**Who it is for**
- Schools and clubs that teach robotics to pupils of ten and up. The buyer is an education brand that sells building sets and has them made under contract.
- Pupils build the product, program it, drive it by radio, then take it apart for the next class.

**Product**
- A four-wheeled robot car in kit form, with all four wheels driven. 10,000 kits a year.

**Goals**
- Turns round inside a 500 mm circle and can also travel diagonally without turning its body.
- At least 0.5 m/s on a hard floor; climbs a 15° ramp.
- Looks like a lively car, not a bare frame.
- Starting or stalling the wheels must not reset the program.
- A wheel held still by hand must not melt or ruin anything.

**Constraints**
- 6 V supply from AA alkaline cells (IEC LR6, up to 14.5 x 50.5 mm); 2 hours of play at a mean of 6 W.
- At most 1.4 kg with cells.
- Stored built, wheels straight, in a box with 320 x 220 x 190 mm of room inside.
- Indoor use on wood, lino and short carpet.

**Must work with**
- The brand's other sets: M3 screws, holes on a 10 mm square grid.
- A tablet over Bluetooth, and a computer over a USB type B cable.
- At least ten small 3.3 V sensors for later lessons.

**Building**
- Screwdriver and small spanner only; no glue or solder in the classroom. Structural parts must be reusable in other builds.

**Maker**
- A contract toy and electronics factory with moulding, die casting, press work, machining, painting and board assembly, and suppliers of rubber, plating, laminates, extrusions, wire parts, motors and fasteners.

**Design reasoning**

I start with the loads. At the 1.4 kg limit the car weighs 13.7 N, so a wheel carries 3.4 N at rest and about 7 N when it alone holds up one end. A 15° ramp needs 13.7 x sin 15° = 3.55 N of push. With 80 mm tyres that is 3.55 x 0.04 / 4 = 0.036 N m at each wheel. The speed target, 0.5 m/s, is 119 rpm.

## Steering all four wheels

Skid steering would need no steering drives, but it can't move the car diagonally, so it is out. A knuckle for each wheel would work. It needs four pivots and two track rods, and either the motors swing in the knuckles or each drive gets a joint. I choose a simpler layout: each axle is a rigid frame that swings whole about one upright pivot, with both of its motors on board. That makes two pivots in all, and no joint in any drive.

The pivots stand 192 mm apart. The farthest tyre corner lies 46 mm along and 79.5 mm across from its pivot, so it sweeps a radius of 92 mm. The two swept circles miss each other by 8 mm, and no steering command can make the tyres collide.

With the axles turned 45° against each other, the car turns about a point 88 mm to its side. The outermost tyre corner then runs at 213 mm, a circle of 426 mm. Turned 45° alike, the axles carry the car diagonally.

A hobby servo under the deck turns each axle: 0.2 N m rated, 0.6 N m stalled. If the wheels were held still while it steered, two tyres at 64 mm would drag with 2 x 3.4 x 0.8 x 0.064 = 0.35 N m, which is over the rating. So every wheel gets its own motor bridge, and the two wheels of an axle can roll opposite ways as it swings.

Each servo hangs shaft down on four 35 mm pillars. Its body rises 28 mm above the flange, so the kit's 20 mm pillar would be too short; 35 mm leaves 7 mm under the deck. The tyres' tops are then 18 mm below the deck's underside.

A moulded horn of glass-filled nylon takes the spline. Two screws tie it to a 1.6 mm steel link along the car, and the link carries two laminate cross beams, one 25 mm to each side of the pivot. There is no kingpin: the servo's own ball bearing carries the axle. With one wheel bearing a whole end, it sees 7 x 0.064 = 0.45 N m of tilt. I chose that for the sake of few parts, but it stays open: the servo's maker must confirm the bearing for this load, or the axle needs a bearing of its own, and it must be tested.

Near full lock, 90°, all wheels stand in one line and the car leans. A leg of two 35 mm pillars under each side, ending in a domed nut 20.8 mm above the floor, catches it at a lean of about 17°. Two 7 mm pillars more in each leg would catch it at 5°, but would leave only 6.8 mm under the nut, too little for the crest of a ramp.

## Slow wheels from a fast motor

The size 130 motor is cheap to replace and common: 11,500 rpm free at 6 V, 4 mN m stalled. Three stages of 10 into 28 teeth give 22:1. The wheel would then stall at 4 x 22 x 0.73 = 64 mN m, and the ramp would take over half of that. Four stages give 61.5:1, 187 rpm free and 0.16 N m stalled, with 0.05 N m as the continuous rating.

The gears shuttle between two steel pins 9.5 mm apart, so four stages fit in a case 41 x 22 mm. They are moulded, acetal running against nylon. The last wheel is 5.1 mm wide where the other wheels are 2 mm, because it carries the most torque. Its shaft runs in a greased plain bearing in the cover and ends in a hexagon with two snap barbs, so a pupil pushes the wheel on without tools.

Body, cover and lid are ABS, held by four long screws. The gearmotor's flange has holes 50 x 10 mm apart, as the servo's has, so both fit the grid. Two tapped steel angle brackets hang it under the beams.

A held wheel makes the motor draw 0.9 A. A resettable fuse lies on the motor's can. It holds 0.5 A at 20 °C, above the 0.4 A at rated torque, and trips at 0.55 A once the can has warmed it to 70 °C. A warm fuse holds less, so whether it still carries 0.4 A in long driving must be worked out from its derating curve.

The rims are ABS, moulded and chromed for looks. The tyres are hollow natural rubber, stretched over the rim with each wall caught between a lip and a bead, so no glue is needed.

## Three packs, so that a start doesn't reset the program

Four AA cells give 6 V with about 0.8 ohm inside. Four stalled motors are 6 / 3.6 = 1.7 ohm, which would pull one shared pack down to about 4 V, and the processor and servos with it. I fit three packs: one for the right wheels' motors, one for the left wheels', one for servos, processor and radio. Two stalled motors are 3.3 ohm, so their pack drops only to about 4.8 V. The radio takes 40 mA, too little to deserve a pack of its own while another turned all four wheels. The cost is twelve cells, 276 g.

The holders are moulded polypropylene, with link springs snapped in, and the end spring and both terminals riveted. The packs, motors, servos and radio all join the boards by plugs.

The controller stands on 7 mm pillars just behind the middle of the deck. A small motor driver sits over it, and a raised radio carrier overhangs its front edge. One pin position of the driver is blanked, so the board can't be plugged in turned round. The driver turns the left wheels and carries the socket for their pack; the radio gets 3.3 V from the controller through its four-core lead. The controller's USB type B socket opens to the right, just ahead of the mudguard, so a computer can be plugged in with the car built. The main switch, a small slide switch, stands near the same edge. Sixteen ports take twelve sensors and up to four servos. The leads to the axles loop over nose and tail, with slack for the swing.

## A deck that can become something else

One plate of 228 x 158 mm would carry the car but would suit few other builds. Four plates of 118 x 78 mm do the same job. The rear pair laps one column of holes over the front pair, and strips join the seams.

I make them of 1.6 mm glass-epoxy laminate. A plate weighs about 24 g, where 1 mm steel would weigh 64 g, and it can't short the open boards above it. A board house drills and routs every laminate plate and strip from the same stock, with no die for each outline.

The angle brackets need a bend, and at 40,000 and 80,000 a year they suit progressive dies: 1 mm steel for trim, 2 mm for the motors, nickel plated. Pillars, screws and nuts are bought.

For looks, white and red plates hang along the sides and black mudguards stand over the rear wheels.

## Building it

The factory delivers gearmotors, battery holders, wheels and boards complete. The pupil bolts up the deck, hangs the servos, and fits holders and boards, then legs, side plates and mudguards. Each axle is built aside, pushed up onto its servo and held by one centre screw. Wheels, plugs and cells come last. To change a worn gearmotor, the pupil pulls the axle's motor plugs, takes the axle off its servo and undoes two beam screws.

## Check against the brief

- Turning circle: met, 426 mm at 45° of steering. Diagonal travel: met.
- Speed: 0.78 m/s free at 6 V, and 0.57 m/s free at 4.4 V from tired cells. Speed under load is to be tested.
- Ramp: met, 0.036 N m needed and 0.05 N m rated. The wheel centres are 180 mm apart, so a sharp crest stands 90 x tan 7.5° = 12 mm up between the wheels, and the legs clear 20.8 mm. The price is the lean of about 17° near full lock. To prevent it, the steering's travel must be limited; 45° each way is enough for the turning circle and diagonal travel. That limit isn't in the model yet, and has to be tested.
- Two hours at 6 W: from one pack this is 1 A, or 2 Ah, and at that current an alkaline cell gives only about 1 Ah of its 2.5 Ah. One pack for all four wheels might run flat too soon, so two packs share them. Even if the wheels took all 6 W, each of the two would give 0.5 A at 6 V and 0.68 A at 4.4 V, so between 1 and 1.4 Ah in two hours. The 1 Ah that a cell gives at 1 A doesn't prove that, so the run time must be worked out from the cell's constant-power curves, and the two hours are still to be tested.
- 6 V from LR6 cells: met, 4 x 1.5 V a pack. The largest cells, 14.5 x 50.5 mm, fit the 14.8 mm pitch and leave 4.3 mm for the spring.
- Wood, lino and short carpet: the rated push is 4 x 0.05 / 0.04 = 5 N. Carpet's drag on driving and steering isn't known, and must be measured before release.
- Mass: met, an estimated 1.2 kg.
- Box: met. About 285 mm long and at most 165 mm high over the loose leads, 180 mm wide over the side screws; the rigid parts are 261 mm long and 138 mm high.
- No reset: separate packs remove the cause; to be tested with all wheels held.
- Held wheel: fused at each motor; to be tested hot.
- M3 and 10 mm grid, Bluetooth, USB type B: met. Sensors: met, twelve.
- Screwdriver and spanner, no glue or solder, reusable parts: met.
- Lively looks: provided for; to be tried on pupils.

The weak spots are my own trades. The servo bearing carries the axle. Though they clear 20.8 mm, the legs will catch on high thresholds, and the tyres' sag takes some of it. If one side's pack is weaker, the car may pull to that side. The leads lie in the open, and their slack at full lock is to be tested. The gearboxes have no seals, so this is no outdoor car. There is no brake beyond shorting the motors, and no stop button; the main switch cuts every drive.

design.py (build123d, millimetres) builds the pieces and their assembly, and ends with product, the parts list, where each made piece names the folder of its shop programs. Its other words: bodies: what moves as one, the first standing still; joins: how the copies of a body hold; joints: a tree, each at 0 in the pose drawn; couples: gears, screws, belts and cables; rolls: how it runs on the floor; cables: drawn only; order: each copy with the way it comes from, and how far; show: about six seconds of the product at work; along: threaded on before the wire is fixed; yearly: how many are made in a year; spec: the ratings, loads, sizes and flows of such a product; drives: what moves each axis. Part 1 of 2:

FILE: design.py
import math
from collections import defaultdict

from build123d import *


# ---- The kit's grid, plates and fasteners
PITCH = 10
HALF = PITCH / 2
HOLE = 3.4
PLATE = 1.6
DECK_SIZE, DECK_HOLES = (118, 78, 4), (12, 8)  # length, width, corner radius; columns, rows
LONG_STRIP, LONG_HOLES = (78, 19, 1.5), (8, 2)
SHORT_STRIP, SHORT_HOLES = (58, 19, 1.5), (6, 2)
SLOPE_PLATE = (38, 18, 1.5)
TIE_STRIP = (38, 9, 1.5)
FLAME_MARGIN = 4
FLAME_NOSE = (40, -20)  # the last hole of the bottom row; four holes rise from it at 45 degrees
M3, M3_PITCH = 3, 0.5
HEAD_D, HEAD_H = 6.8, 1.9  # JIS B 1111 truss head
NUT_AF, NUT_H = 5.5, 2.4
DOME_D, DOME_H, DOME_THREAD = 5.2, 6, 3.6  # DIN 1587 cap nut
WASHER_D, WASHER_T, WASHER_BORE = 7, 0.5, 3.2  # ISO 7089
PILLAR_AF, STUD = 5, 5
SHORT, MEDIUM, TALL = 7, 20, 35  # the kit's pillars
PILLAR_THREAD = {SHORT: 5.2, MEDIUM: 7, TALL: 7}
TAP_DRILL, TAP_ROOM, DRILL_POINT = 2.5, 0.8, 118
RELIEF_D, RELIEF_W, STUD_CHAMFER, SOCKET_CHAMFER = 2.3, 1.3, 0.4, 0.2

# ---- Stamped brackets: width, thickness, angle, then each leg's length and holes from the outer corner
BEND_R, TAB_R = 1.2, 1
SIDE_BRACKET = dict(width=7, t=1, angle=90, legs=(15.4, 20), holes=((11.4,), (6, 16)))
SLOPE_BRACKET = dict(width=7, t=1, angle=60, legs=(19.5, 19.5), holes=((5.5, 15.5), (5.5, 15.5)))
MOTOR_BRACKET = dict(width=8, t=2, angle=90, legs=(25.2, 21.4), holes=((11.2, 21.2), (7.4, 17.4)))  # tapped through, four pitches
LINK, LINK_HOLES = (68, 10, 1.6), 7

# ---- Wheel: z = 0 is the rim's face, and the wheel lies below it
TYRE_R, TYRE_W, CROWN, SHOULDER_R = 40, 30.5, 1.5, 2.5
TREAD_COUNT, TREAD_DEPTH = 40, 1.4
GROOVE_W, RIB_W, CHEVRON, SIDEWALL_R = 2.3, 1.3, 3, 35
SLANT_ROW, SHOULDER_ROW = (1.9, 7.3), 8.7
TYRE_WALL = 2.2
LIP_R, LIP_T, BARREL_R, MOUTH_R = 31, 1.6, 27.6, 26
LIP_SEAT = LIP_R + 0.3
BEAD_R, TYRE_BORE = 29, 27  # the tyre is stretched 2% over the barrel
SPOKE_PAIRS, PAIR_W, SPOKE_T = 5, 13.4, 2.8
SPOKE_FACE = [(5, -5.7), (11.5, -3.2), (17, -1.5), (22, -2.3), (26.8, -5.6)]
SLOT = [(6.6, 1.2), (26.5, 5.6)]  # radius and width at both ends of the slot in a pair
HUB_R, HUB_TOP, HUB_BORE = 6, -4.6, 8
SPOKE_ROOT_R, SLOT_END_R = 0.9, 0.5  # where a spoke meets the barrel, and at a slot's inner end
HUB_ROOT_R, LIP_ROOT_R = 1.5, 0.8  # behind the spokes, and under the tyre
HUB_END, HEX_AF, HEX_LONG, SEAT_DRAFT = -20.3, 6, 12, 0.55  # the socket lies astride the tyre's middle
HEX_PLAY = 0.15  # comes off the shaft, so that only its shoulder stops the hub
SLIT_W, SLIT_FROM, SHAFT_NOSE = 1.6, 3, 3  # the shaft's end is slit into two prongs
CATCH_W, CATCH_H, CATCH_PLAY = 2.6, 0.55, 0.4  # their barbs snap out behind the hub's socket

# ---- Gearmotor: z = 0 is the flange's seat, +z the way of the shaft
CASE_L, CASE_W, CASE_R, WALL = 41, 22, 2.5, 1.5
COVE_R, COLUMN_BLEND, RIB_ROOT_R = 0.8, 1.2, 0.4  # inside corners: round the floor, beside the columns, and at the roots of ribs
RIB_T = 1.2
EAR_L, EAR_W, EAR_T, EAR_HOLES = 58, 19, 2.5, (50, 10)  # on the kit's grid; the servo has the same flange
LID_Z, FLOOR_Z, SHOULDER_Z, HOOD_Z = -28.5, -2, 5.3, 14
CASE_SCREWS, CASE_SCREW_L, SCREW_BORE, COLUMN_R = (36, 16), 35, 2.4, 2.15
MODULE, PINION_Z, WHEEL_Z, SHIFT, BACKLASH = 0.5, 10, 28, 0.3, 0.04
CENTRES = MODULE * (PINION_Z + WHEEL_Z) / 2
STAGE = WHEEL_Z / PINION_Z
OUTPUT_X = -11
IDLER_X, CAN_X = OUTPUT_X + CENTRES, OUTPUT_X + 2 * CENTRES
GEAR_Z, LAYER, FACE, END_PLAY = -0.2, 2.4, 2, 0.15
GEAR_TOP = HOOD_Z - WALL - END_PLAY
PIN_D, PIN_L, PIN_SEAT, GEAR_BORE = 2, 18, 1.98, 2.1
IDLER_FOOT, OUTPUT_FOOT = -2.7, -6.7  # the idler's pin lies in two blind seats; the output's stands free, held by its grooves
PIN_ROOM = 0.7  # over each pin's end: its length may be 0.5 out
LEAD_IN = 0.3
JOURNAL_D, JOURNAL_BORE = 7.8, 8
CAN_D, CAN_FLATS, CAN_L, CAN_BOSS, CAN_SHAFT = 20, 15, 25, 6.15, 9.5  # size 130 motor
CAN_EDGE_R = 0.8  # at the closed end of its drawn can
PINION_FOOT, PINION_HUB, PINION_CAP = GEAR_Z - 0.5, 3.6, 0.9
CUTOUT, CUTOUT_AT = (7.9, 2.2), (155, -17.5)  # the disc of the motor's resettable fuse; its angle and height on the can
ARMATURE = (12.4, 11)
TAG_PITCH, TAG_Z, LEAD_Y, LEAD_GRIP = 3.2, 2.5, 8.3, 1.3  # the motor's solder tags, and the slots in the lid that grip its lead
LEAD_X = (-1.5 * TAG_PITCH, TAG_PITCH / 2)  # the black core ends on the fuse's free leg, the red one on a tag
HOOD_R, HOOD_LONG = 7.9, 15
HOOD_X = OUTPUT_X + HOOD_LONG / 2
DRAFT, SHUT_OFF = 0.7, 3  # of walls, and of faces on which the halves of a mould slide shut

# ---- Servo: z = 0 is the flange's seat; a standard 40 x 20 case
SERVO_BODY, SERVO_BACK, SERVO_BOSS, SERVO_SHAFT_X = (40.5, 20), -28, 6.2, 11
SPLINE_D, SPLINE_TEETH, SPLINE_TOP = 5.9, 25, 9.8
HORN, HORN_HUB, HORN_FLOOR = (30, 10.6, 2.2), (10, 4.6), 1.2  # the hub takes all of the spline but 0.2

# ---- Battery holder: the terminals are at its +y end
HOLDER_W, HOLDER_L, HOLDER_H, HOLDER_R, HOLDER_WALL, HOLDER_FLOOR = 61.6, 59, 15, 2.2, 1.2, 1.3
FLANGE_SPAN, FLANGE_L, FLANGE_T, FLANGE_HOLES = 78.6, 41, 2, 70
GUSSET_T, GUSSET_OUT = 1, 3.5
WINDOW_Z, WINDOW_H, WINDOW_W = 10, 3, (6, 4.5, 6)
CELL_D, CELL_L, CELL_PITCH = 14.3, 50.3, 14.8  # IEC LR6
PIP_D, PIP_H, CELL_CAP, CELL_SEAM = 5.1, 1.2, 9.5, 0.5
CELL_Z = HOLDER_FLOOR + CELL_D / 2
CELL_X = [(k - 1.5) * CELL_PITCH for k in range(4)]
NOTCH_W, NOTCH_H = 8, 4  # for the leads
WIRE, COIL_R, TIP_R, COILS, SPRING_FREE = 0.6, 4.2, 2.1, 3, 9.5  # conical springs: 1.4 N/mm, 7 N on a cell
PLUS_H = 1.6  # a close-wound coil, or a rivet's head on its terminal
TERMINAL_D, TERMINAL_T, BARREL, TERMINAL_TURN = 5, 0.4, (1.8, 5.2, 8), 35  # the barrel's diameter, and where it begins and ends
RIVET_D, RIVET_HEAD, RIVET_GRIP = 2, (3.5, 1.2), 1.8
DIVIDER_T, DIVIDER_OUT, LINK_SLOT, SEAT_T = 2.2, 2.4, 0.8, 0.8
WEDGE = [(1.4, 15), (1.4, 11.4), (2.4, 11.4), (3.5, 12.5), (3.5, 12.7)]  # from the wall, and height; the cell's shoulder springs in under it
HOOK = [(1.4, 15), (1.4, 12.2), (7.4, 12.2), (7.4, 13.4), (2.4, 15)]  # the cell's flat end is tucked under it
CRADLE_W, CRADLE_H, CRADLE_PITCH, CRADLE_R = 3, 2.2, 6.2, 7.35  # a pair beside each rib, hollowed to clear the thickest LR6
NIB, NIB_W = [(-0.5, 14.8), (-0.5, 13.05), (0.5, 13.05), (0.5, 13.4), (-0.1, 14.8)], 3  # keeps a coil in its seat
END_WALL = HOLDER_L / 2 - HOLDER_WALL - (HOLDER_H - CELL_Z) * math.tan(math.radians(DRAFT))
SPRING_L = round(2 * END_WALL - PLUS_H - CELL_L, 2)

# ---- Boards, and the middles of their connectors
CONTROLLER, DRIVER, CARRIER, RADIO = (78, 58, 4), (24, 25, 1), (28, 48, 3.5), (28, 21, 1.2)
BOARD_HOLE = 3.2
GRIP = 0.03  # by which a socket's contact is narrower than its post
PIN_PITCH, POST, POST_H, HEADER_H, SOCKET_H, PLUG_H = 2.54, 0.64, 6, 2.5, 8.5, 14
POWER_SOCKET, POWER_PITCH, POWER_H = (7.4, 5.8, 8), 2.5, 14
POWER_SITES = [(-28.6, -15), (-20.2, -15)]
SERIAL_SITE, SERIAL_WAYS = (2.7, -14.5), 4  # ground, 3.3 V and two data lines
USB_SITE, USB_SOCKET = (-7, -21.9), (12, 16.2, 11)  # type B; its mouth stands 1 out from the board's edge
SWITCH_SITE, SWITCH = (13, -21), (8.6, 4.4, 4.7)
MOTOR_SITES = [(24.5, -16.5), (24.5, 16.5)]
PORT_SITES = [(x, 16.5) for x in (-24, -12, 0, 12)]
DRIVER_SITE, DRIVER_ROWS, DRIVER_WAYS = (17, 0), [(-3, 0), (8.5, PIN_PITCH / 2)], (6, 7)  # the row of signals, and that of power
DRIVER_KEY = 2  # this way of the power row, from +y, has no pin and is plugged in the socket, so that the driver goes in one way only
DRIVER_POWER, CARRIER_SERIAL = (2.75, 0), (-0.7, -13.5)  # the driver's socket stands between its rows of pins
RADIO_SITE, RADIO_ROWS = (0, 4.5), (-4, 3)
SHIELD, SHIELD_JOINTS, JOINT_PITCH = (13.5, 12.5, 1.9), 9, 1.2
PIN_HOLE, TAIL = 1, 2.8

# ---- Where things stand on the car
AXLE_Z, TRACK, PIVOT_X = 40, 159, 96  # the track is over the rims' faces
STEER = {"front": -6, "rear": -13}
LOCK = 90  # the servo's whole travel; near its ends the wheels stand in one line, and the car leans on a leg
DECK_Z = 100  # top of the front plates, underside of the rear ones
DECK_X, DECK_Y, EDGE_Y = 55, 40, 75
BEAM_X, MOTOR_X, BRACKET_Y = 25, 5, 25
MOTOR_Y = BRACKET_Y + MOTOR_BRACKET["holes"][0][0]
BEAM_Z = AXLE_Z + HALF + MOTOR_BRACKET["holes"][1][0]
JOURNAL_TOP = TRACK / 2 - MOTOR_Y + HUB_END  # the output's bearing reaches out to the hub
NECK_Z = JOURNAL_TOP - 0.6
HOLDER_X, REAR_HOLDER_X = 65, -95
FENDER_X, FENDER_Y, FENDER_PILLARS = -85, 60, [(-60, 65), (-100, 65)]
ORNAMENT_X, SHIELD_X = (-40, 10), -5
CONTROLLER_X, CARRIER_X = -25, 20

LOW = (Align.CENTER, Align.CENTER, Align.MIN)
HIGH = (Align.CENTER, Align.CENTER, Align.MAX)
FLIP = Rot(180, 0, 0)


def row(count, pitch=PITCH):
    return [(k - (count - 1) / 2) * pitch for k in range(count)]


def kit_grid(columns, rows):
    """The kit's holes: a square grid, with one more column and row through its middle."""
    return [(x, y) for x in sorted([0, *row(columns)]) for y in sorted([0, *row(rows)])]


def pin_row(ways, key=None):
    """Where a connector's pins stand, from +y to -y; the way that is its key has none."""
    return [y for way, y in enumerate(row(ways, -PIN_PITCH), 1) if way != key]


def corners(length, width):
    return [(x, y) for x in row(2, length) for y in row(2, width)]


def polar(radius, degrees):
    return radius * math.cos(math.radians(degrees)), radius * math.sin(math.radians(degrees))


def lean(height):
    """How far a drafted wall leans over this height."""
    return height * math.tan(math.radians(DRAFT))


# ================================================================ laminate plates and boards
def drilled_plate(size, holes, d=HOLE):
    with BuildPart() as plate:
        with BuildSketch():
            RectangleRounded(*size)
            if holes:
                with Locations(holes):
                    Circle(d / 2, mode=Mode.SUBTRACT)
        extrude(amount=PLATE)
    return plate.part


def make_deck_plate():
    return drilled_plate(DECK_SIZE, kit_grid(*DECK_HOLES))


def make_long_strip():
    return drilled_plate(LONG_STRIP, kit_grid(*LONG_HOLES))


def make_short_strip():
    return drilled_plate(SHORT_STRIP, kit_grid(*SHORT_HOLES))


def make_slope_plate():
    return drilled_plate(SLOPE_PLATE, [(x, y) for x in row(4) for y in row(2)])


def make_tie_strip():
    return drilled_plate(TIE_STRIP, [(x, 0) for x in row(4)])


def make_flame_plate():
    """The upper ornament; y = 0 is its top row of holes."""
    (nose_x, low), tail, m = FLAME_NOSE, ORNAMENT_X[0], FLAME_MARGIN
    slant = [(nose_x + polar(k * PITCH, 135)[0], low + polar(k * PITCH, 135)[1]) for k in range(4)]
    rows = [(tail + i * PITCH, -j * PITCH) for j, count in enumerate((6, 7, 8)) for i in range(count)]
    with BuildPart() as plate:
        with BuildSketch() as outline:
            Polygon((tail, 0), (tail, low), slant[0], (nose_x + low, 0), align=None)
            offset(amount=m)
            with Locations(slant[2]):
                SlotCenterToCenter(2 * PITCH, 2 * m, rotation=135)
            fillet(outline.vertices().sort_by_distance((slant[3][0] - m, m))[0], 1)
            with Locations(rows + slant):
                Circle(HOLE / 2, mode=Mode.SUBTRACT)
        extrude(amount=PLATE)
    return plate.part


def make_shield_plate():
    """The lower ornament, about the middle of its two screws."""
    with BuildPart() as plate:
        with BuildSketch() as outline:
            with BuildLine():
                Polyline((27.5, -8), (23.5, -11.5), (8, 4.5), (-29, 4.5), (-37.5, -17))
                ThreePointArc((-37.5, -17), (-27.5, -25.5), (-16, -32))
                Polyline((-16, -32), (-1.5, -28.5), (-5.5, -35))
                ThreePointArc((-5.5, -35), (18, -33.5), (40, -20))
                ThreePointArc((40, -20), (33, -15), (27.5, -8))
            make_face()
            fillet(outline.vertices(), 0.6)
            with GridLocations(PITCH, 0, 2, 1):
                Circle(HOLE / 2, mode=Mode.SUBTRACT)
        extrude(amount=PLATE)
    return plate.part


def make_controller():
    xs, ys = row(15, HALF), row(11, HALF)
    return drilled_plate(CONTROLLER, [(x, y) for x in xs for y in ys if x in (xs[0], xs[-1]) or y in (ys[0], ys[-1])], BOARD_HOLE)


def make_motor_driver():
    rows = zip(DRIVER_ROWS, DRIVER_WAYS, (None, DRIVER_KEY))
    return drilled_plate(DRIVER, [(x, y + along) for (x, y), ways, key in rows for along in pin_row(ways, key)], PIN_HOLE)


def make_radio_carrier():
    xs, ys = row(5, HALF), row(9, HALF)
    return drilled_plate(CARRIER, [(x, y) for x in xs for y in ys if x == xs[0] or y in (ys[0], ys[-1])], BOARD_HOLE)


# ================================================================ brackets, link and pillars
def leg_planes(angle):
    """The outer faces of a bracket's legs: y runs from the corner to the tip, z into the metal."""
    return Plane((0, 0, 0), (-1, 0, 0), (0, 0, 1)), Plane.XY.rotated((angle, 0, 0))


def bracket(width, t, angle, legs, holes, tapped=False):
    """A bent strip: its outer corner is the x axis, and its first leg lies on z = 0 toward -y."""
    tangent = (BEND_R + t) * math.tan(math.radians(angle / 2))
    with BuildPart() as piece:
        with BuildSketch(Plane.XZ.offset(tangent)):
            Rectangle(width, t, align=(Align.CENTER, Align.MIN))
        revolve(axis=Axis((0, -tangent, BEND_R + t), (1, 0, 0)), revolution_arc=angle)
        for plane, leg, along in zip(leg_planes(angle), legs, holes):
            with BuildSketch(plane) as tab:
                with Locations((0, tangent)):
                    Rectangle(width, leg - tangent, align=(Align.CENTER, Align.MIN))
                fillet(tab.vertices().group_by(Axis.Y)[-1], TAB_R)
            extrude(amount=t)
            with Locations(plane), Locations([(0, y) for y in along]):
                Cylinder((M3 if tapped else HOLE) / 2, t, align=LOW, mode=Mode.SUBTRACT)
    return piece.part


def make_side_bracket():
    return bracket(**SIDE_BRACKET)


def make_slope_bracket():
    return bracket(**SLOPE_BRACKET)


def make_motor_bracket():
    return bracket(**MOTOR_BRACKET, tapped=True)


def make_axle_link():
    with BuildPart() as link:
        with BuildSketch():
            RectangleRounded(*LINK[:2], TAB_R)
            with GridLocations(PITCH, 0, LINK_HOLES, 1):
                Circle(HOLE / 2, mode=Mode.SUBTRACT)
        extrude(amount=LINK[2])
    return link.part


def pillar(length):
    """A stock hexagon spacer: M3 socket at z = 0, M3 stud on top."""
    thread, r, tip = PILLAR_THREAD[length], M3 / 2, length + STUD
    drilled = thread + TAP_ROOM
    point = TAP_DRILL / 2 / math.tan(math.radians(DRILL_POINT / 2))
    with BuildPart() as piece:
        with BuildSketch():
            RegularPolygon(PILLAR_AF / 2, 6, major_radius=False)
        extrude(amount=length)
        with BuildSketch(Plane.XZ):
            Polygon((0, length), (RELIEF_D / 2, length), (RELIEF_D / 2, length + RELIEF_W), (r, length + RELIEF_W),
                    (r, tip - STUD_CHAMFER), (r - STUD_CHAMFER, tip), (0, tip), align=None)
        revolve(axis=Axis.Z)
        with BuildSketch(Plane.XZ):
            Polygon((0, 0), (r + SOCKET_CHAMFER, 0), (r, SOCKET_CHAMFER), (r, thread), (TAP_DRILL / 2, thread), (TAP_DRILL / 2, drilled), (0, drilled + point), align=None)
        revolve(axis=Axis.Z, mode=Mode.SUBTRACT)
    return piece.part


def make_short_pillar():
    return pillar(SHORT)


def make_medium_pillar():
    return pillar(MEDIUM)


def make_tall_pillar():
    return pillar(TALL)


# ================================================================ wheel
def tyre_section(radius, side, shoulder):
    with BuildSketch(Plane.XZ) as section:
        with BuildLine():
            ThreePointArc((radius - CROWN, -side), (radius, 0), (radius - CROWN, side))
            Polyline((radius - CROWN, side), (TYRE_BORE, side), (TYRE_BORE, -side), (radius - CROWN, -side))
        make_face()
        fillet(section.vertices().group_by(Axis.X)[-1], shoulder)
    return section.sketch


def tyre_hollow():
    """The room between the tyre's walls."""
    return tyre_section(TYRE_R - TREAD_DEPTH - TYRE_WALL, TYRE_W / 2 - LIP_T - TYRE_WALL, SHOULDER_R)


def make_tyre():
    """A hollow tyre about its middle plane: two rows of shoulder blocks, two of chevrons and a centre rib."""
    w, (near, far), floor = TYRE_W / 2, SLANT_ROW, TYRE_R - TREAD_DEPTH
    with BuildPart() as grooves:  # across the tread, for one pitch
        with BuildSketch(Plane.YZ.offset(floor + 0.1)):
            a, b, side = near - 0.4, far + 0.4, GROOVE_W / 2
            Polygon((CHEVRON / 2 - side, a), (CHEVRON / 2 + side, a), (side - CHEVRON / 2, b), (-side - CHEVRON / 2, b), align=None)
            mirror(about=Plane.XZ)
        extrude(amount=2)
        with BuildSketch(Plane.XZ):
            Polygon((floor - 0.3, SHOULDER_ROW - 0.4), (TYRE_R + 1, SHOULDER_ROW - 0.4), (TYRE_R + 1, w + 1), (SIDEWALL_R - 1.5, w + 1),
                    (floor - CROWN + 0.2, w - 1.5), align=None)
            mirror(about=Plane.XZ)
        extrude(amount=side, both=True)
    with BuildPart() as tyre:
        revolve(tyre_section(TYRE_R, w, SHOULDER_R), Axis.Z)
        revolve(tyre_hollow(), Axis.Z, mode=Mode.SUBTRACT)
        with BuildSketch(Plane.XZ):
            for r, start, end in ((floor, RIB_W / 2, near), (floor - 0.5, far, SHOULDER_ROW)):  # round the tread
                Polygon((r, start), (TYRE_R + 1, start), (TYRE_R + 1, end), (r, end), align=None)
            Polygon((TYRE_BORE, w - LIP_T), (LIP_SEAT, w - LIP_T), (LIP_SEAT, w), (TYRE_BORE, w), align=None)  # seat of the rim's lip
            mirror(about=Plane.XZ)
        revolve(axis=Axis.Z, mode=Mode.SUBTRACT)
        with PolarLocations(0, TREAD_COUNT, 180 / TREAD_COUNT):
            add(grooves.part, mode=Mode.SUBTRACT)
    return tyre.part


def make_rim():
    """A barrel with a lip and a bead for each of the tyre's walls, five pairs of bowed spokes, and a hub with a hexagon socket."""
    bead = -LIP_T - TYRE_WALL
    seat = [(LIP_R, 0), (LIP_R, -LIP_T), (BARREL_R, -LIP_T), (BARREL_R, bead), (BEAD_R, bead), (BEAD_R, bead - 0.6), (BARREL_R, bead - 2)]
    waist, under = SPOKE_FACE[-1][1] - SPOKE_T / 2, [(r, z - SPOKE_T) for r, z in SPOKE_FACE]
    with BuildSketch(Plane.XZ) as rings:  # barrel and hub
        Polygon((MOUTH_R, 0), *seat, *[(r, -TYRE_W - z) for r, z in seat[::-1]], (MOUTH_R + 0.1, -TYRE_W), (MOUTH_R - 0.2, waist), align=None)
        fillet([rings.vertices().sort_by_distance((BARREL_R, z))[0] for z in (-LIP_T, LIP_T - TYRE_W)], LIP_ROOT_R)
        Polygon((HUB_BORE / 2, HUB_TOP), (HUB_R - 0.4, HUB_TOP), (HUB_R, HUB_TOP - 0.4), (HUB_R, waist), (HUB_R - 0.4, HUB_END), (0, HUB_END),
                (0, HUB_END + HEX_LONG), (HUB_BORE / 2 - 0.2, HUB_END + HEX_LONG), align=None)
    with BuildPart() as spokes:
        with BuildSketch(Plane.XZ) as dish:
            with BuildLine():
                Spline(SPOKE_FACE)
                Spline(under)
                Line(SPOKE_FACE[0], under[0])
                Line(SPOKE_FACE[-1], under[-1])
            make_face()
            add(rings.sketch_local)
            fillet(dish.vertices().sort_by_distance((MOUTH_R - SPOKE_T, waist))[:2], SPOKE_ROOT_R)
            fillet(dish.vertices().sort_by_distance((HUB_R, under[0][1]))[0], HUB_ROOT_R)
        revolve(axis=Axis.Z)
        with BuildSketch() as windows:
            Circle(MOUTH_R - 0.05)
            with BuildSketch(mode=Mode.SUBTRACT) as star:
                with PolarLocations(0, SPOKE_PAIRS):
                    Rectangle(LIP_R, PAIR_W, align=(Align.MIN, Align.CENTER))
                fillet([v for v in star.vertices() if math.hypot(v.X, v.Y) < MOUTH_R], 1)
                (r0, w0), (r1, w1) = SLOT
                with PolarLocations(0, SPOKE_PAIRS):
                    Polygon((r0, -w0 / 2), (r1 + 1, -w1 / 2), (r1 + 1, w1 / 2), (r0, w0 / 2), align=None, mode=Mode.SUBTRACT)
            fillet([v for v in windows.vertices() if math.hypot(v.X, v.Y) > r1 - 1], SPOKE_ROOT_R)
            fillet([v for v in windows.vertices() if math.hypot(v.X, v.Y) < r0 + 1], SLOT_END_R)
        extrude(amount=-TYRE_W, mode=Mode.SUBTRACT)
    with BuildPart() as rim:
        revolve(rings.sketch, Axis.Z)
        add(spokes.part)
        with BuildSketch(Plane.XY.offset(HUB_END)):
            RegularPolygon(HEX_AF / 2, 6, major_radius=False)
        extrude(amount=HEX_LONG, taper=SEAT_DRAFT, mode=Mode.SUBTRACT)
        with BuildSketch(Plane.XY.offset(HUB_END)):
            RegularPolygon(HEX_AF / 2 + 0.4, 6, major_radius=False)
        extrude(amount=0.6, taper=45, mode=Mode.SUBTRACT)  # lead-in
    return rim.part


# ================================================================ gearmotor
def gear_outline(teeth, shift, turn=0.0, tip=None):
    """Full-depth involute teeth of 20 degrees with round roots; one points along +x, unless turned by so many pitches."""
    pitch_r, alpha = MODULE * teeth / 2, math.radians(20)
    base, root, tip = pitch_r * math.cos(alpha), pitch_r + MODULE * (shift - 1.3), tip or pitch_r + MODULE * (shift + 1)
    thick = MODULE * (math.pi / 2 + 2 * shift * math.tan(alpha)) - BACKLASH
    involute = lambda a: math.tan(a) - a
    half = lambda r: math.degrees(thick / 2 / pitch_r + involute(alpha) - involute(math.acos(min(base / r, 1))))
    radii, step = (base, (base + tip) / 2, tip), 360 / teeth
    with BuildSketch() as outline:
        with BuildLine():
            for k in range(teeth):
                middle = (k + turn) * step
                rising, falling = ([polar(r, middle + side * half(r)) for r in radii] for side in (-1, 1))
                ThreePointArc(rising)
                Line(rising[-1], falling[-1])
                ThreePointArc(falling[::-1])
                ThreePointArc(falling[0], polar(root, middle + step / 2), polar(base, middle + step - half(base)))
        make_face()
    return outline.sketch


def bore(d, depth):
    """A bore from z = 0 upward, with its lead-in."""
    with BuildPart() as hole:
        Cylinder(d / 2, depth, align=LOW)
        Cone(d / 2 + LEAD_IN, d / 2, LEAD_IN, align=LOW)
    return hole.part


PINION_SEAT = FLOOR_Z - WALL + CAN_SHAFT - PINION_FOOT


def make_motor_pinion():
    """Pressed on until the shaft bottoms in its hub; no wider than the motor's boss, so that it passes the same hole."""
    with BuildPart() as pinion:
        extrude(gear_outline(PINION_Z, SHIFT, tip=CAN_BOSS / 2), FACE + 1)
        Cone(PINION_HUB / 2 + lean(PINION_SEAT), PINION_HUB / 2, PINION_SEAT + PINION_CAP, align=LOW)
        add(bore(PIN_D - 0.06, PINION_SEAT), mode=Mode.SUBTRACT)  # tight on the motor's knurled shaft
    return pinion.part


def compound_gear(height):
    with BuildPart() as gear:
        extrude(gear_outline(WHEEL_Z, -SHIFT, 0.5), FACE)
        extrude(gear_outline(PINION_Z, SHIFT), height)
        add(bore(GEAR_BORE, height), mode=Mode.SUBTRACT)
    return gear.part


def make_first_gear():
    return compound_gear(2 * LAYER - END_PLAY)


def make_second_gear():
    return compound_gear(2 * LAYER - END_PLAY)


def make_third_gear():
    return compound_gear(GEAR_TOP - GEAR_Z - 2 * LAYER)


OUTPUT_Z = GEAR_Z + 3 * LAYER
OUTPUT_FACE = GEAR_TOP - OUTPUT_Z - 0.25
OUTPUT_SEAT = OUTPUT_FOOT + PIN_L + PIN_ROOM - OUTPUT_Z
IDLER_ROOF = IDLER_FOOT + PIN_L + PIN_ROOM


def make_output_gear():
    """The last wheel, its journal, and the hexagon onto which the rim snaps."""
    collar, shoulder = GEAR_TOP - OUTPUT_Z, JOURNAL_TOP - OUTPUT_Z
    end, catch = shoulder + HEX_LONG + SHAFT_NOSE, shoulder + HEX_LONG + CATCH_PLAY
    flat = (HEX_AF - HEX_PLAY) / 2 - HEX_LONG * math.tan(math.radians(SEAT_DRAFT))
    with BuildPart() as gear:
        extrude(gear_outline(WHEEL_Z, -SHIFT, 0.5), OUTPUT_FACE)
        Cylinder(JOURNAL_D / 2 + 1, collar, align=LOW)  # thrust collar
        with Locations((0, 0, collar)):
            Cone(JOURNAL_D / 2, JOURNAL_D / 2 - lean(shoulder - collar), shoulder - collar, align=LOW)
        with BuildSketch(Plane.XY.offset(shoulder)):
            RegularPolygon((HEX_AF - HEX_PLAY) / 2, 6, major_radius=False)
        extrude(amount=end - shoulder, taper=SEAT_DRAFT)
        chamfer(gear.edges().group_by(Axis.Z)[-1], 0.4)
        with BuildSketch(Plane.YZ):  # barbs: 25 degrees on, 50 off
            Polygon((flat - 0.3, catch), (flat, catch), (flat + CATCH_H, catch + 0.45), (flat + CATCH_H, catch + 0.75), (flat - 0.1, catch + 2.15),
                    (flat - 0.3, catch + 2.15), align=None)
            mirror(about=Plane.YZ)
        extrude(amount=CATCH_W / 2, both=True)
        with BuildSketch(Plane.YZ):
            root, splay = shoulder + SLIT_FROM, lean(end - shoulder - SLIT_FROM)
            Polygon((-SLIT_W / 2, root), (SLIT_W / 2, root), (SLIT_W / 2 + splay, end), (-SLIT_W / 2 - splay, end), align=None)
        extrude(amount=HEX_AF, both=True, mode=Mode.SUBTRACT)
        with BuildSketch(Plane.XZ):
            web = OUTPUT_SEAT + 1
            Polygon((0, web), (1.2, web), (1.2 + lean(end - web), end), (0, end), align=None)  # the shaft and the wheel are cored out
            Polygon((2.4, 0), (4.8, 0), (4.6, OUTPUT_FACE - FACE), (2.6, OUTPUT_FACE - FACE), align=None)
        revolve(axis=Axis.Z, mode=Mode.SUBTRACT)
        add(bore(GEAR_BORE, OUTPUT_SEAT), mode=Mode.SUBTRACT)
    return gear.part


FLARE = lean(FLOOR_Z - LID_Z)  # the body widens toward its lid


def case_section(inset):
    return CASE_L - 2 * inset, CASE_W - 2 * inset, max(CASE_R - inset, 0.6)


def make_gearbox_body():
    """A cup round the can motor, with round inside corners; its closed end is the floor that carries both gear pins."""
    with BuildPart() as room:
        with BuildSketch(Plane.XY.offset(LID_Z)) as plan:
            RectangleRounded(*case_section(WALL - FLARE))
            with Locations(corners(*CASE_SCREWS)):
                Circle(COLUMN_R, mode=Mode.SUBTRACT)  # columns that the screws clamp through
            fillet(plan.vertices(), COLUMN_BLEND)
        extrude(amount=FLOOR_Z - WALL - LID_Z, taper=DRAFT)
        fillet(room.edges().group_by(Axis.Z)[-1], COVE_R)
    with BuildPart() as ribs:
        with BuildSketch(Plane.XY.offset(FLOOR_Z - WALL)) as cross:
            with Locations((OUTPUT_X, 0)):
                Rectangle(RIB_T, CASE_W - WALL)  # cross rib and boss under the output's pin
                Circle(2.2)
            fillet(cross.vertices().sort_by_distance((OUTPUT_X, 0))[:4], COVE_R)
        extrude(amount=OUTPUT_FOOT - 1.2 - FLOOR_Z + WALL, taper=DRAFT)
        with BuildSketch(Plane.XY.offset(FLOOR_Z - WALL)):
            with Locations([(CAN_X + x, math.copysign(CAN_FLATS / 2 + 1.55, y)) for x, y in corners(8, 1)]):
                Rectangle(RIB_T, 3)  # ribs that key the motor's flats
        extrude(amount=-10, taper=DRAFT)
    with BuildPart() as body:
        with BuildSketch(Plane.XY.offset(LID_Z)):
            RectangleRounded(*case_section(-FLARE))
        extrude(amount=FLOOR_Z - LID_Z, taper=DRAFT)
        add(room.part, mode=Mode.SUBTRACT)
        chamfer(body.faces().sort_by(Axis.Z)[0].inner_wires()[0].edges(), LEAD_IN)
        cup = body.part
        add(ribs.part)
        fillet([edge for edge in body.edges() if all(part.distance_to(edge @ 0.5) < 0.001 for part in (cup, ribs.part))], RIB_ROOT_R)
        with BuildSketch(Plane.XY.offset(FLOOR_Z)):
            RectangleRounded(*case_section(WALL + 0.08))
            RectangleRounded(*case_section(WALL + 1.08), mode=Mode.SUBTRACT)
            with Locations(corners(*CASE_SCREWS)):
                Rectangle(6, 6, mode=Mode.SUBTRACT)
        extrude(amount=1)  # spigot for the cover
        for x, top, foot in ((IDLER_X, GEAR_Z, IDLER_FOOT), (OUTPUT_X, GEAR_Z + LAYER, OUTPUT_FOOT)):
            with Locations((x, 0, FLOOR_Z)):
                Cylinder(1.9, top - END_PLAY - FLOOR_Z, align=LOW)
            fillet(body.edges(Select.LAST).group_by(Axis.Z)[0], COVE_R)
            add(Pos(x, 0, top - END_PLAY) * FLIP * bore(PIN_SEAT, top - END_PLAY - foot), mode=Mode.SUBTRACT)
        add(Pos(CAN_X, 0, FLOOR_Z - WALL) * bore(CAN_BOSS + 0.1, WALL), mode=Mode.SUBTRACT)
        with Locations([(x, y, LID_Z) for x, y in corners(*CASE_SCREWS)]):
            Cone(SCREW_BORE / 2, SCREW_BORE / 2 + FLARE, FLOOR_Z - LID_Z, align=LOW, mode=Mode.SUBTRACT)
    return body.part


def make_gearbox_lid():
    with BuildPart() as lid:
        with BuildSketch():
            RectangleRounded(*case_section(-FLARE))
        extrude(amount=-WALL)
        with BuildSketch():
            RectangleRounded(*case_section(WALL - FLARE + 0.1))
            RectangleRounded(*case_section(WALL - FLARE + 1.1), mode=Mode.SUBTRACT)
            with Locations(corners(*CASE_SCREWS)):
                Rectangle(7, 7, mode=Mode.SUBTRACT)
            with Locations((CAN_X + 3, 0)):
                Rectangle(CAN_D + 4, CASE_W, mode=Mode.SUBTRACT)
            with Locations([(CAN_X + 5, y) for y in row(2, CASE_W - 2 * (WALL - FLARE + 0.6))]):
                Rectangle(3, 1)
        extrude(amount=1)  # spigot
        with BuildSketch():
            with Locations((CAN_X, 0)):
                Circle(5.1)
            with Locations([(CAN_X + x, CASE_W / 2 + FLARE) for x in LEAD_X]):
                SlotCenterToCenter(2 * (CASE_W / 2 + FLARE - LEAD_Y), LEAD_GRIP, rotation=90)  # each core of the lead is pushed in from the edge
            with Locations(corners(*CASE_SCREWS)):
                Circle(SCREW_BORE / 2)
        extrude(amount=-WALL, mode=Mode.SUBTRACT)
    return lid.part


def make_gearbox_cover():
    """The hood over the gears, with the mounting flange and the output's greased plain bearing."""
    with BuildPart() as cover:
        with BuildSketch(Plane.XY.offset(FLOOR_Z)):
            RectangleRounded(*case_section(0))
        extrude(amount=SHOULDER_Z - FLOOR_Z, taper=DRAFT)
        with BuildSketch():
            RectangleRounded(EAR_L, EAR_W, 2)
            with Locations(corners(*EAR_HOLES)):
                Circle(HOLE / 2, mode=Mode.SUBTRACT)
        extrude(amount=EAR_T)
        with BuildSketch(Plane.XY.offset(SHOULDER_Z)):
            with Locations((HOOD_X, 0)):
                SlotCenterToCenter(HOOD_LONG, 2 * (HOOD_R + WALL) - 0.2)
        extrude(amount=HOOD_Z - SHOULDER_Z, taper=DRAFT)
        fillet(cover.edges().group_by(Axis.Z)[-1], 1)
        with Locations((OUTPUT_X, 0, HOOD_Z)):
            Cone(JOURNAL_BORE / 2 + WALL, JOURNAL_BORE / 2 + WALL - lean(NECK_Z - HOOD_Z), NECK_Z - HOOD_Z, align=LOW)
        with Locations([(x, y, SHOULDER_Z) for x, y in corners(*CASE_SCREWS)]):
            Cylinder(2, WALL, align=LOW)  # over the screws' tips
        with Locations((IDLER_X, 0, HOOD_Z)):
            Cone(2.5, 2.4, IDLER_ROOF + 1.2 - HOOD_Z, align=LOW)  # round the idler's seat
        with BuildSketch(Plane.XY.offset(FLOOR_Z)):
            RectangleRounded(*case_section(WALL))
        extrude(amount=SHOULDER_Z - WALL - FLOOR_Z, taper=DRAFT, mode=Mode.SUBTRACT)
        with BuildSketch(Plane.XY.offset(FLOOR_Z)):
            with Locations(corners(*CASE_SCREWS)):
                RectangleRounded(4.4, 4.4, 2)  # screw bosses
        extrude(amount=SHOULDER_Z - WALL - FLOOR_Z, taper=-DRAFT)
        with BuildSketch(Plane.XY.offset(SHOULDER_Z - WALL)):
            with Locations((HOOD_X, 0)):
                SlotCenterToCenter(HOOD_LONG, 2 * HOOD_R)
        extrude(amount=HOOD_Z - SHOULDER_Z, taper=DRAFT, mode=Mode.SUBTRACT)
        with Locations((OUTPUT_X, 0, HOOD_Z - WALL)):
            bearing = NECK_Z - HOOD_Z + WALL
            Cone(JOURNAL_BORE / 2, JOURNAL_BORE / 2 - lean(bearing), bearing, align=LOW, mode=Mode.SUBTRACT)
            add(bore(JOURNAL_BORE - 0.02, LEAD_IN), mode=Mode.SUBTRACT)
        add(Pos(IDLER_X, 0, HOOD_Z - WALL) * bore(PIN_SEAT, IDLER_ROOF - HOOD_Z + WALL), mode=Mode.SUBTRACT)
        with Locations([(x, y, FLOOR_Z) for x, y in corners(*CASE_SCREWS)]):
            pilot = LID_Z - WALL + CASE_SCREW_L + 0.7 - FLOOR_Z
            Cone(0.9, 0.9 - lean(pilot), pilot, align=LOW, mode=Mode.SUBTRACT)  # pilots for 2.2 tapping screws
    return cover.part


def make_can_motor():
    with BuildPart() as can:
        with BuildSketch():
            Circle(CAN_D / 2)
            Rectangle(CAN_D, CAN_FLATS, mode=Mode.INTERSECT)
        extrude(amount=-CAN_L)
        fillet(can.edges().group_by(Axis.Z)[-1], CAN_EDGE_R)
        Cylinder(CAN_BOSS / 2, 1.6, align=LOW)
        with Locations((0, 0, -CAN_L)):
            Cylinder(5, 2, align=HIGH)
        with Locations([(x, CAN_FLATS / 2, TAG_Z - CAN_L) for x in row(2, TAG_PITCH)]):
            Box(1.8, 3, 0.4)  # solder tags
        with Locations((0, 0, 1.6)):
            Cylinder(PIN_D / 2 + 0.02, CAN_L + 3.6, align=HIGH, mode=Mode.SUBTRACT)
        with Locations((0, 0, -1)):
            Cylinder(ARMATURE[0] / 2 + 0.3, CAN_L - 2.5, align=HIGH, mode=Mode.SUBTRACT)  # the gap between the magnets
    return can.part


def make_motor_rotor():
    """The motor's shaft, with its three-pole armature and commutator; its rear end lies open, for the anvil of the pinion's press."""
    d, long = ARMATURE
    with BuildPart() as rotor:
        with Locations((0, 0, CAN_SHAFT)):
            Cylinder(PIN_D / 2, CAN_SHAFT + CAN_L + 1.8, align=HIGH)
        chamfer(rotor.edges().group_by(Axis.Z)[-1], 0.3)
        with BuildSketch(Plane.XY.offset(-4)):
            Circle(d / 2)
            with PolarLocations(d / 2, 3):
                Rectangle(d / 2, 1.6, mode=Mode.SUBTRACT)
        extrude(amount=-long)
        with Locations((0, 0, -1.2)):
            Cylinder(2, CAN_L - 2.9, align=HIGH)
    return rotor.part


def wire(path, d):
    with BuildPart() as bent:
        with BuildSketch(Plane(path @ 0, z_dir=path % 0)):
            Circle(d / 2)
        sweep(path=path)
    return bent.part


def make_motor_fuse():
    """A polymer disc in series with the winding. It lies on the can, whose heat opens it in a stall before the case can soften."""
    (d, t), (angle, z), leg, tags = CUTOUT, CUTOUT_AT, 0.5, TAG_Z - CAN_L
    x, y = polar(CAN_D / 2 + t / 2, angle)
    bend = (x + (LEAD_Y - y) / math.tan(math.radians(angle - 90)), LEAD_Y)
    legs = (FilletPolyline((x, y, z), (*bend, z), (-TAG_PITCH / 2, LEAD_Y, z), (-TAG_PITCH / 2, LEAD_Y, tags + 0.2), radius=1),
            FilletPolyline((x, y, z - 2), (*bend, tags), (LEAD_X[0] + 0.5, LEAD_Y, tags), radius=1))
    with BuildPart() as fuse:
        with Locations(Pos(x, y, z) * Rot(0, 0, angle) * Rot(0, 90, 0)):
            Cylinder(d / 2, t)
        fillet(fuse.edges().filter_by(GeomType.CIRCLE), 0.6)
        add([wire(path.wire(), leg) for path in legs])
    return fuse.part


def make_gear_pin(grooved=False):
    with BuildPart() as pin:
        Cylinder(PIN_D / 2, PIN_L, align=LOW)
        chamfer(pin.edges().filter_by(GeomType.CIRCLE), 0.2)
        if grooved:
            with PolarLocations(PIN_D / 2, 3):
                Box(0.3, 0.3, PIN_L / 2, rotation=(0, 0, 45), align=LOW, mode=Mode.SUBTRACT)
    return pin.part


# ================================================================ steering
def spline_outline():
    """The 25-tooth spline of a standard servo."""
    with BuildSketch() as outline:
        Polygon(*[polar(SPLINE_D / 2 - 0.25 * (k % 2), k * 180 / SPLINE_TEETH) for k in range(2 * SPLINE_TEETH)], align=None)
    return outline.sketch


def make_servo():
    with BuildPart() as servo:
        with BuildSketch(Plane.XY.offset(SERVO_BACK)):
            RectangleRounded(*SERVO_BODY, 1.5)
        extrude(amount=SHOULDER_Z - SERVO_BACK)
        chamfer(servo.edges().group_by(Axis.Z)[0], 0.8)
        with BuildSketch():
            RectangleRounded(EAR_L, EAR_W, 2)
            with Locations(corners(*EAR_HOLES)):
                Circle(HOLE / 2, mode=Mode.SUBTRACT)
        extrude(amount=EAR_T)
        with Locations((SERVO_SHAFT_X, 0, SERVO_BOSS)):
            Cylinder(6.5, 2, align=HIGH)
            Cylinder(SPLINE_D / 2 + 0.03, 10, align=HIGH, mode=Mode.SUBTRACT)
        with Locations((SERVO_BODY[0] / 2, 0, SERVO_BACK + 4)):
            Box(2, 4, 2.6)  # the lead's grommet
    return servo.part


def make_servo_output():
    with BuildPart() as shaft:
        with Locations((0, 0, SERVO_BOSS)):
            Cylinder(SPLINE_D / 2, 9.9, align=HIGH)
        extrude(Pos(0, 0, SERVO_BOSS) * spline_outline(), SPLINE_TOP - SERVO_BOSS)
        with Locations((0, 0, SPLINE_TOP)):
            Hole(M3 / 2, 6)
    return shaft.part


def make_servo_horn():
    with BuildPart() as horn:
        with BuildSketch():
            RectangleRounded(*HORN[:2], 1.5)
        extrude(amount=HORN[2])
        Cylinder(HORN_HUB[0] / 2, HORN_HUB[1], align=LOW)
        extrude(Pos(0, 0, HORN_FLOOR) * spline_outline(), HORN_HUB[1], mode=Mode.SUBTRACT)
        with Locations((0, 0, HORN_HUB[1] - 0.4)):
            Cone(SPLINE_D / 2 - 0.3, SPLINE_D / 2 + 0.2, 0.4, align=LOW, mode=Mode.SUBTRACT)  # lead-in
        with GridLocations(PITCH, 0, 3, 1):
            Hole(HOLE / 2)
    return horn.part


# ================================================================ battery holder
def end_wall(end, x=0):
    """The inside of the holder's end wall at the cells' height: y up the wall, z toward the cell."""
    return Rot(0, 0, 90 - 90 * end) * Pos(x * end, END_WALL, CELL_Z) * Rot(90 - DRAFT, 0, 0)


LINKS = [(-1, -CELL_PITCH), (-1, CELL_PITCH), (1, 0)]  # end of the holder, and x
SPRING_ENDS = (1, -1, 1, -1)  # where each cell's flat end lies
LINKED_COILS = [(end, x + dx) for end, x in LINKS for dx in row(2, CELL_PITCH)]


def holder_openings(end, deep=3):
    """What is open in one end wall: three windows, or at the terminals' end two rivet holes."""
    with BuildPart() as openings:
        with BuildSketch(Plane.XZ.offset(-end * (END_WALL - 0.03))):
            if end > 0:
                with Locations([(x, CELL_Z) for x in (CELL_X[0], CELL_X[-1])]):
                    Circle(RIVET_D / 2 + 0.1)
            else:
                for x, wide in zip(row(3, CELL_PITCH), WINDOW_W):
                    with Locations((x, WINDOW_Z)):
                        Rectangle(wide, WINDOW_H)
        extrude(amount=-end * deep)
    return openings.part


def floor_windows():
    """The room of the cores that rise through the floor under each hook, wedge and nib."""
    side, wall = HOLDER_W / 2 - HOLDER_WALL, END_WALL + lean(NIB[1][1] - CELL_Z)
    with BuildPart() as windows:
        with BuildSketch(Plane.XY.offset(WEDGE[-1][1])):
            with GridLocations(CELL_PITCH, 2 * (END_WALL - DIVIDER_OUT) - HOOK[2][0] + DIVIDER_OUT - 0.2, 5, 2):
                Rectangle(DIVIDER_T + 0.4, HOOK[2][0] - DIVIDER_OUT + 0.2)
        extrude(amount=-WEDGE[-1][1], taper=-SHUT_OFF)
        with BuildSketch(Plane.XY.offset(NIB[1][1])):
            with Locations([(x, end * wall) for end, x in LINKED_COILS]):
                Rectangle(NIB_W + 0.2, 3.2)
        extrude(amount=-NIB[1][1], taper=-SHUT_OFF)
        with BuildSketch(Plane.XY.offset(NIB[1][1])):
            Rectangle(2 * side, 2 * wall)  # where a core forms the wall, it has the wall's draft
        extrude(amount=-NIB[1][1], taper=-DRAFT, mode=Mode.INTERSECT)
    return windows.part

def make_battery_holder():
    grow, sunk = lean(HOLDER_H), HOLDER_H - HOLDER_FLOOR
    with BuildPart() as holder:
        with BuildSketch():
            RectangleRounded(HOLDER_W + 2 * grow, HOLDER_L + 2 * grow, HOLDER_R + grow)
        extrude(amount=HOLDER_H, taper=DRAFT)
        with BuildSketch():
            RectangleRounded(FLANGE_SPAN, FLANGE_L, 2.5)
            with GridLocations(FLANGE_HOLES, PITCH, 2, 4):
                Circle(HOLE / 2, mode=Mode.SUBTRACT)
        extrude(amount=FLANGE_T)
        with BuildPart() as gussets:
            with BuildSketch():
                with GridLocations(0, PITCH - 0.1, 1, 5):
                    Rectangle(FLANGE_SPAN, GUSSET_T + 2 * grow)
            extrude(amount=HOLDER_H, taper=DRAFT)
            with BuildSketch(Plane.XZ):
                out, top = HOLDER_W / 2 + GUSSET_OUT, HOLDER_W / 2 - 0.2
                Polygon((-out, 1), (out, 1), (out, FLANGE_T), (top, HOLDER_H - 0.5), (-top, HOLDER_H - 0.5), (-out, FLANGE_T), align=None)
            extrude(amount=FLANGE_L, both=True, mode=Mode.INTERSECT)
        with BuildSketch(Plane.XY.offset(HOLDER_H)):
            RectangleRounded(HOLDER_W - 2 * HOLDER_WALL, HOLDER_L - 2 * HOLDER_WALL, 0.8)
        extrude(amount=-sunk, taper=DRAFT, mode=Mode.SUBTRACT)
        with BuildSketch(Plane.XY.offset(HOLDER_FLOOR)):
            with GridLocations(CELL_PITCH, 0, 3, 1):
                Rectangle(1.2, CELL_L - 10)  # ribs between the cells
        extrude(amount=3.5, taper=2)
        with BuildSketch(Plane.XZ):  # cradles run past the floor's windows, and tie the end walls together against the springs
            with Locations([(x + dx, HOLDER_FLOOR) for x in row(3, CELL_PITCH) for dx in row(2, CRADLE_PITCH)]):
                Trapezoid(CRADLE_W, CRADLE_H, 88, align=(Align.CENTER, Align.MIN))
            with Locations([(x, HOLDER_FLOOR + CRADLE_R) for x in CELL_X]):
                Circle(CRADLE_R, mode=Mode.SUBTRACT)
        extrude(amount=END_WALL, both=True)
        for end in (-1, 1):
            with BuildPart() as seats:
                with BuildSketch(Plane.XY.offset(HOLDER_FLOOR)):
                    with Locations((0, end * END_WALL)):
                        Rectangle(HOLDER_W - HOLDER_WALL, 2 * SEAT_T)
                extrude(amount=CELL_Z - HOLDER_FLOOR, taper=DRAFT)
                with Locations([end_wall(end, x) for x in CELL_X]):
                    Cylinder(COIL_R + WIRE / 2 + 0.1, 4 * SEAT_T, mode=Mode.SUBTRACT)
            with BuildSketch(Plane.XY.offset(HOLDER_H)):
                with Locations([(x, end * (END_WALL + 0.3 - DIVIDER_OUT / 2 - 0.15)) for x in row(5, CELL_PITCH)]):
                    Rectangle(DIVIDER_T, DIVIDER_OUT + 0.3)  # dividers
                Rectangle(HOLDER_W - HOLDER_WALL, HOLDER_L, mode=Mode.INTERSECT)
            extrude(amount=-sunk, taper=-DRAFT)
        add(floor_windows(), mode=Mode.SUBTRACT)
        lugs = [(NIB, end, x, NIB_W) for end, x in LINKED_COILS]
        for end, x in zip(SPRING_ENDS, CELL_X):
            for lug in row(2, CELL_PITCH - DIVIDER_T / 2):
                lugs += [(HOOK, end, x + lug, DIVIDER_T / 2), (WEDGE, -end, x + lug, DIVIDER_T / 2)]
        for profile, end, x, wide in lugs:
            with BuildSketch(Plane.YZ.offset(x)):
                Polygon(*[(end * (END_WALL - out), z) for out, z in profile[::-end]], align=None)
            extrude(amount=wide / 2, both=True)
        link_z = CELL_Z + COIL_R - WIRE / 2 - 0.05
        with BuildSketch(Plane.XY.offset(link_z)):
            with Locations([(x, end * (END_WALL + lean(link_z - CELL_Z) - LINK_SLOT / 2)) for end, x in LINKS]):
                Rectangle(2 * DIVIDER_T, LINK_SLOT)  # each link lies behind a divider
        extrude(amount=HOLDER_H - link_z, taper=-DRAFT, mode=Mode.SUBTRACT)
        with BuildSketch(Plane.XY.offset(HOLDER_H - NOTCH_H)):
            with Locations((0, END_WALL + HOLDER_WALL)):
                Rectangle(NOTCH_W, 2 * HOLDER_WALL)
        extrude(amount=NOTCH_H, taper=-DRAFT, mode=Mode.SUBTRACT)
        for end in (-1, 1):
            add(holder_openings(end), mode=Mode.SUBTRACT)
    return holder.part


def coil(x, start, *stages):
    """Points of a wire wound clockwise about x, from its start (angle, radius, top); each stage is so many turns to a new radius and top."""
    angle, radius, top = start
    points = [(x + polar(radius, angle)[0], polar(radius, angle)[1], top - WIRE / 2)]
    for turns, to_radius, to_top in stages:
        steps = round(8 * turns)
        for k in range(1, steps + 1):
            u, v = polar(radius + (to_radius - radius) * k / steps, angle - 45 * k)
            points.append((x + u, v, top + (to_top - top) * k / steps - WIRE / 2))
        angle, radius, top = angle - 360 * turns, to_radius, to_top
    return points


def cone(x, height):
    """A conical spring from its tip to the top of its base coil."""
    return coil(x, (90, TIP_R, height), (0.5, TIP_R, height), (COILS, COIL_R, WIRE), (0.5, COIL_R, WIRE))


def make_link_spring():
    """One wire: the cone for one cell's flat end, and for its neighbour's pip a close-wound coil, whose last turn and a half is a ramp."""
    minus, plus = row(2, CELL_PITCH)
    link = [(minus + CELL_PITCH * k / 6, COIL_R, WIRE / 2) for k in range(1, 6)]
    pip = coil(plus, (90, COIL_R, WIRE), (0.5, COIL_R, WIRE), (0.5, TIP_R, WIRE), (1.5, TIP_R - 0.3, PLUS_H))
    return wire(Edge.make_spline([Vector(p) for p in cone(minus, SPRING_L) + link + pip]), WIRE)


def make_middle_link_spring():
    return mirror(make_link_spring(), Plane.YZ)


def make_cell_spring():
    """The cone at the minus terminal; its base ends in an eye for the rivet."""
    eye = (RIVET_D + WIRE) / 2 + 0.1
    points = cone(0, SPRING_L - TERMINAL_T) + coil(0, (90, COIL_R, WIRE), (0.75, eye, WIRE), (0.625, eye, WIRE))[1:]
    return wire(Edge.make_spline([Vector(p) for p in points]), WIRE)


def make_terminal():
    """A ring terminal, crimped on its lead before it is riveted in."""
    d, start, end = BARREL
    with BuildPart() as terminal:
        with BuildSketch():
            Circle(TERMINAL_D / 2)
            Rectangle(d - 0.4, end, align=(Align.CENTER, Align.MIN))
            Circle(RIVET_D / 2 + 0.05, mode=Mode.SUBTRACT)
        extrude(amount=TERMINAL_T)
        with BuildSketch(Plane.XZ.offset(-end)):
            with Locations((0, d / 2 + 0.05)):
                Circle(d / 2)
                Circle(d / 2 - TERMINAL_T, mode=Mode.SUBTRACT)
        extrude(amount=end - start)
    return terminal.part


def make_cell():
    with BuildPart() as cell:
        Cylinder(CELL_D / 2, CELL_L - PIP_H, align=LOW)
        fillet(cell.edges().filter_by(GeomType.CIRCLE), 0.5)
        Cylinder(PIP_D / 2, CELL_L, align=LOW)
        fillet(cell.edges().group_by(Axis.Z)[-1], 0.3)
        with BuildSketch(Plane.XY, Plane.XY.offset(CELL_L - PIP_H)):  # the seams between the sleeve and the end caps
            Circle(CELL_CAP / 2 + CELL_SEAM)
            Circle(CELL_CAP / 2, mode=Mode.SUBTRACT)
        extrude(amount=CELL_SEAM, both=True, mode=Mode.SUBTRACT)
    return cell.part


def make_rivet(grip):
    """Its head faces the cell; outside the wall its end is set cold."""
    r, high = RIVET_HEAD[0] / 2, RIVET_HEAD[1]
    with BuildPart() as rivet:
        with BuildSketch(Plane.XZ):
            with BuildLine():
                RadiusArc((0, high), (r, 0), 1.9)
                Polyline((r, 0), (RIVET_D / 2, 0), (RIVET_D / 2, -grip), (r, -grip))
                RadiusArc((r, -grip), (0, -grip - high), 1.9)
                Line((0, -grip - high), (0, high))
            make_face()
        revolve(axis=Axis.Z)
    return rivet.part


# ================================================================ bought fasteners and connectors
def make_screw(length, d=M3, head=HEAD_D, high=HEAD_H, rim=0.4, point=0.35):
    with BuildPart() as screw:
        with BuildSketch(Plane.XZ):
            with BuildLine():
                Polyline((0, high), (0, -length), (max(d / 2 - point, 0.2), -length), (d / 2, point - length), (d / 2, 0), (head / 2, 0), (head / 2, rim))
                TangentArc((0, high), (head / 2, rim), tangent=(1, 0))
            make_face()
        revolve(axis=Axis.Z)
        for across in (Plane.XZ, Plane.YZ):  # cross recess
            with BuildSketch(across):
                Polygon((-0.55 * d, high), (-0.15 * d, high - 0.55 * d), (0.15 * d, high - 0.55 * d), (0.55 * d, high), align=None)
            extrude(amount=0.12 * d, both=True, mode=Mode.SUBTRACT)
    return screw.part


def make_nut():
    with BuildPart() as nut:
        with BuildSketch():
            RegularPolygon(NUT_AF / 2, 6, major_radius=False)
        extrude(amount=NUT_H)
        with BuildSketch(Plane.XZ):
            r = NUT_AF / 2 - 0.05
            Polygon((0, 0), (r, 0), (r + 0.7, 0.4), (r + 0.7, NUT_H - 0.4), (r, NUT_H), (0, NUT_H), align=None)
        revolve(axis=Axis.Z, mode=Mode.INTERSECT)
        Hole(M3 / 2)
    return nut.part


def make_cap_nut():
    with BuildPart() as cap:
        add(make_nut())
        with BuildSketch(Plane.XZ):
            with BuildLine():
                r = DOME_D / 2
                Polyline((0, DOME_H), (0, DOME_THREAD), (M3 / 2, DOME_THREAD), (M3 / 2, NUT_H), (r, NUT_H), (r, DOME_H - r))
                RadiusArc((0, DOME_H), (r, DOME_H - r), r)
            make_face()
        revolve(axis=Axis.Z)
    return cap.part


def make_washer(d=WASHER_D, t=WASHER_T):
    with BuildPart() as washer:
        Cylinder(d / 2, t, align=LOW)
        Hole(WASHER_BORE / 2)
    return washer.part


def make_header(columns, rows, tail=0, key=None):
    with BuildPart() as header:
        Box(columns * PIN_PITCH, rows * PIN_PITCH, HEADER_H, align=LOW)
        with Locations([(x, y, -tail) for x in row(columns, PIN_PITCH) for y in pin_row(rows, key)]):
            Box(POST, POST, tail + HEADER_H + POST_H, align=LOW)
    return header.part


def make_socket(ways, key=None):
    with BuildPart() as socket:
        Box(PIN_PITCH, ways * PIN_PITCH, SOCKET_H, align=LOW)
        with Locations([(0, y, SOCKET_H) for y in pin_row(ways, key)]):
            Box(POST - GRIP, POST - GRIP, POST_H + 0.5, align=HIGH, mode=Mode.SUBTRACT)
    return socket.part


def make_plug(ways):
    with BuildPart() as plug:
        Box(PIN_PITCH - 0.04, ways * PIN_PITCH, PLUG_H, align=LOW)
        with GridLocations(0, PIN_PITCH, 1, ways):
            Box(POST - GRIP, POST - GRIP, POST_H + 0.5, align=LOW, mode=Mode.SUBTRACT)
            with Locations((0, 0, PLUG_H)):
                Box(1.8, 1.8, 2, align=HIGH, mode=Mode.SUBTRACT)
            with Locations((PIN_PITCH / 2, 0, 6)):
                Box(0.7, 1.4, 4, mode=Mode.SUBTRACT)  # latch windows
    return plug.part


POWER_POCKET, POWER_FLOOR = (5.8, 4.2), 2


def make_power_socket():
    with BuildPart() as socket:
        Box(*POWER_SOCKET, align=LOW)
        with Locations((0, 0, POWER_FLOOR)):
            Box(*POWER_POCKET, POWER_H, align=LOW, mode=Mode.SUBTRACT)
        with Locations((0, -POWER_SOCKET[1] / 2, POWER_FLOOR + 1)):
            Box(3, 2, POWER_H, align=LOW, mode=Mode.SUBTRACT)  # keyway
        with GridLocations(POWER_PITCH, 0, 2, 1):
            Box(POST, POST, POWER_SOCKET[2] - 1, align=LOW)
    return socket.part


def make_power_plug():
    with BuildPart() as plug:
        with Locations((0, 0, POWER_FLOOR)):
            Box(*POWER_POCKET, POWER_H - POWER_FLOOR, align=LOW)
        with Locations((0, 0, POWER_H)):
            Box(POWER_SOCKET[0], POWER_POCKET[1] + 0.6, 1.2, align=HIGH)
        with Locations((0, -POWER_POCKET[1] / 2, POWER_H)):
            Box(2.8, 1.6, 10, align=HIGH)  # key
        with GridLocations(POWER_PITCH, 0, 2, 1):
            Box(POST - GRIP, POST - GRIP, POWER_SOCKET[2], align=LOW, mode=Mode.SUBTRACT)
            with Locations((0, 0, POWER_H)):
                Box(1.9, 2.4, 2, align=HIGH, mode=Mode.SUBTRACT)
    return plug.part


def make_usb_socket():
    """A type B socket, its mouth toward -y."""
    _, deep, high = USB_SOCKET
    inward = (Align.CENTER, Align.MIN, Align.CENTER)
    with BuildPart() as socket:
        Box(*USB_SOCKET, align=LOW)
        with Locations((0, -deep / 2, high / 2)):
            Box(8.5, 9, 7.8, align=inward, mode=Mode.SUBTRACT)
        with Locations((0, 1 - deep / 2, high / 2)):
            Box(5.6, 9, 3.2, align=inward)  # tongue
    return socket.part


def make_main_switch():
    with BuildPart() as switch:
        Box(*SWITCH, align=LOW)
        with Locations((-1, 0, SWITCH[2] - 0.5)):
            Box(2, 1.6, 4.5, align=LOW)  # lever
    return switch.part


def make_radio_module():
    """The module's board, with its pins below and its chip aerial on top."""
    with BuildPart() as module:
        Box(*RADIO, align=LOW)
        with Locations([(x, 0) for x in RADIO_ROWS]):
            add(make_header(1, 4), rotation=(180, 0, 0))
        with Locations((-11.5, -4, RADIO[2])):
            Box(2.5, 9, 1.2, align=LOW)
    return module.part
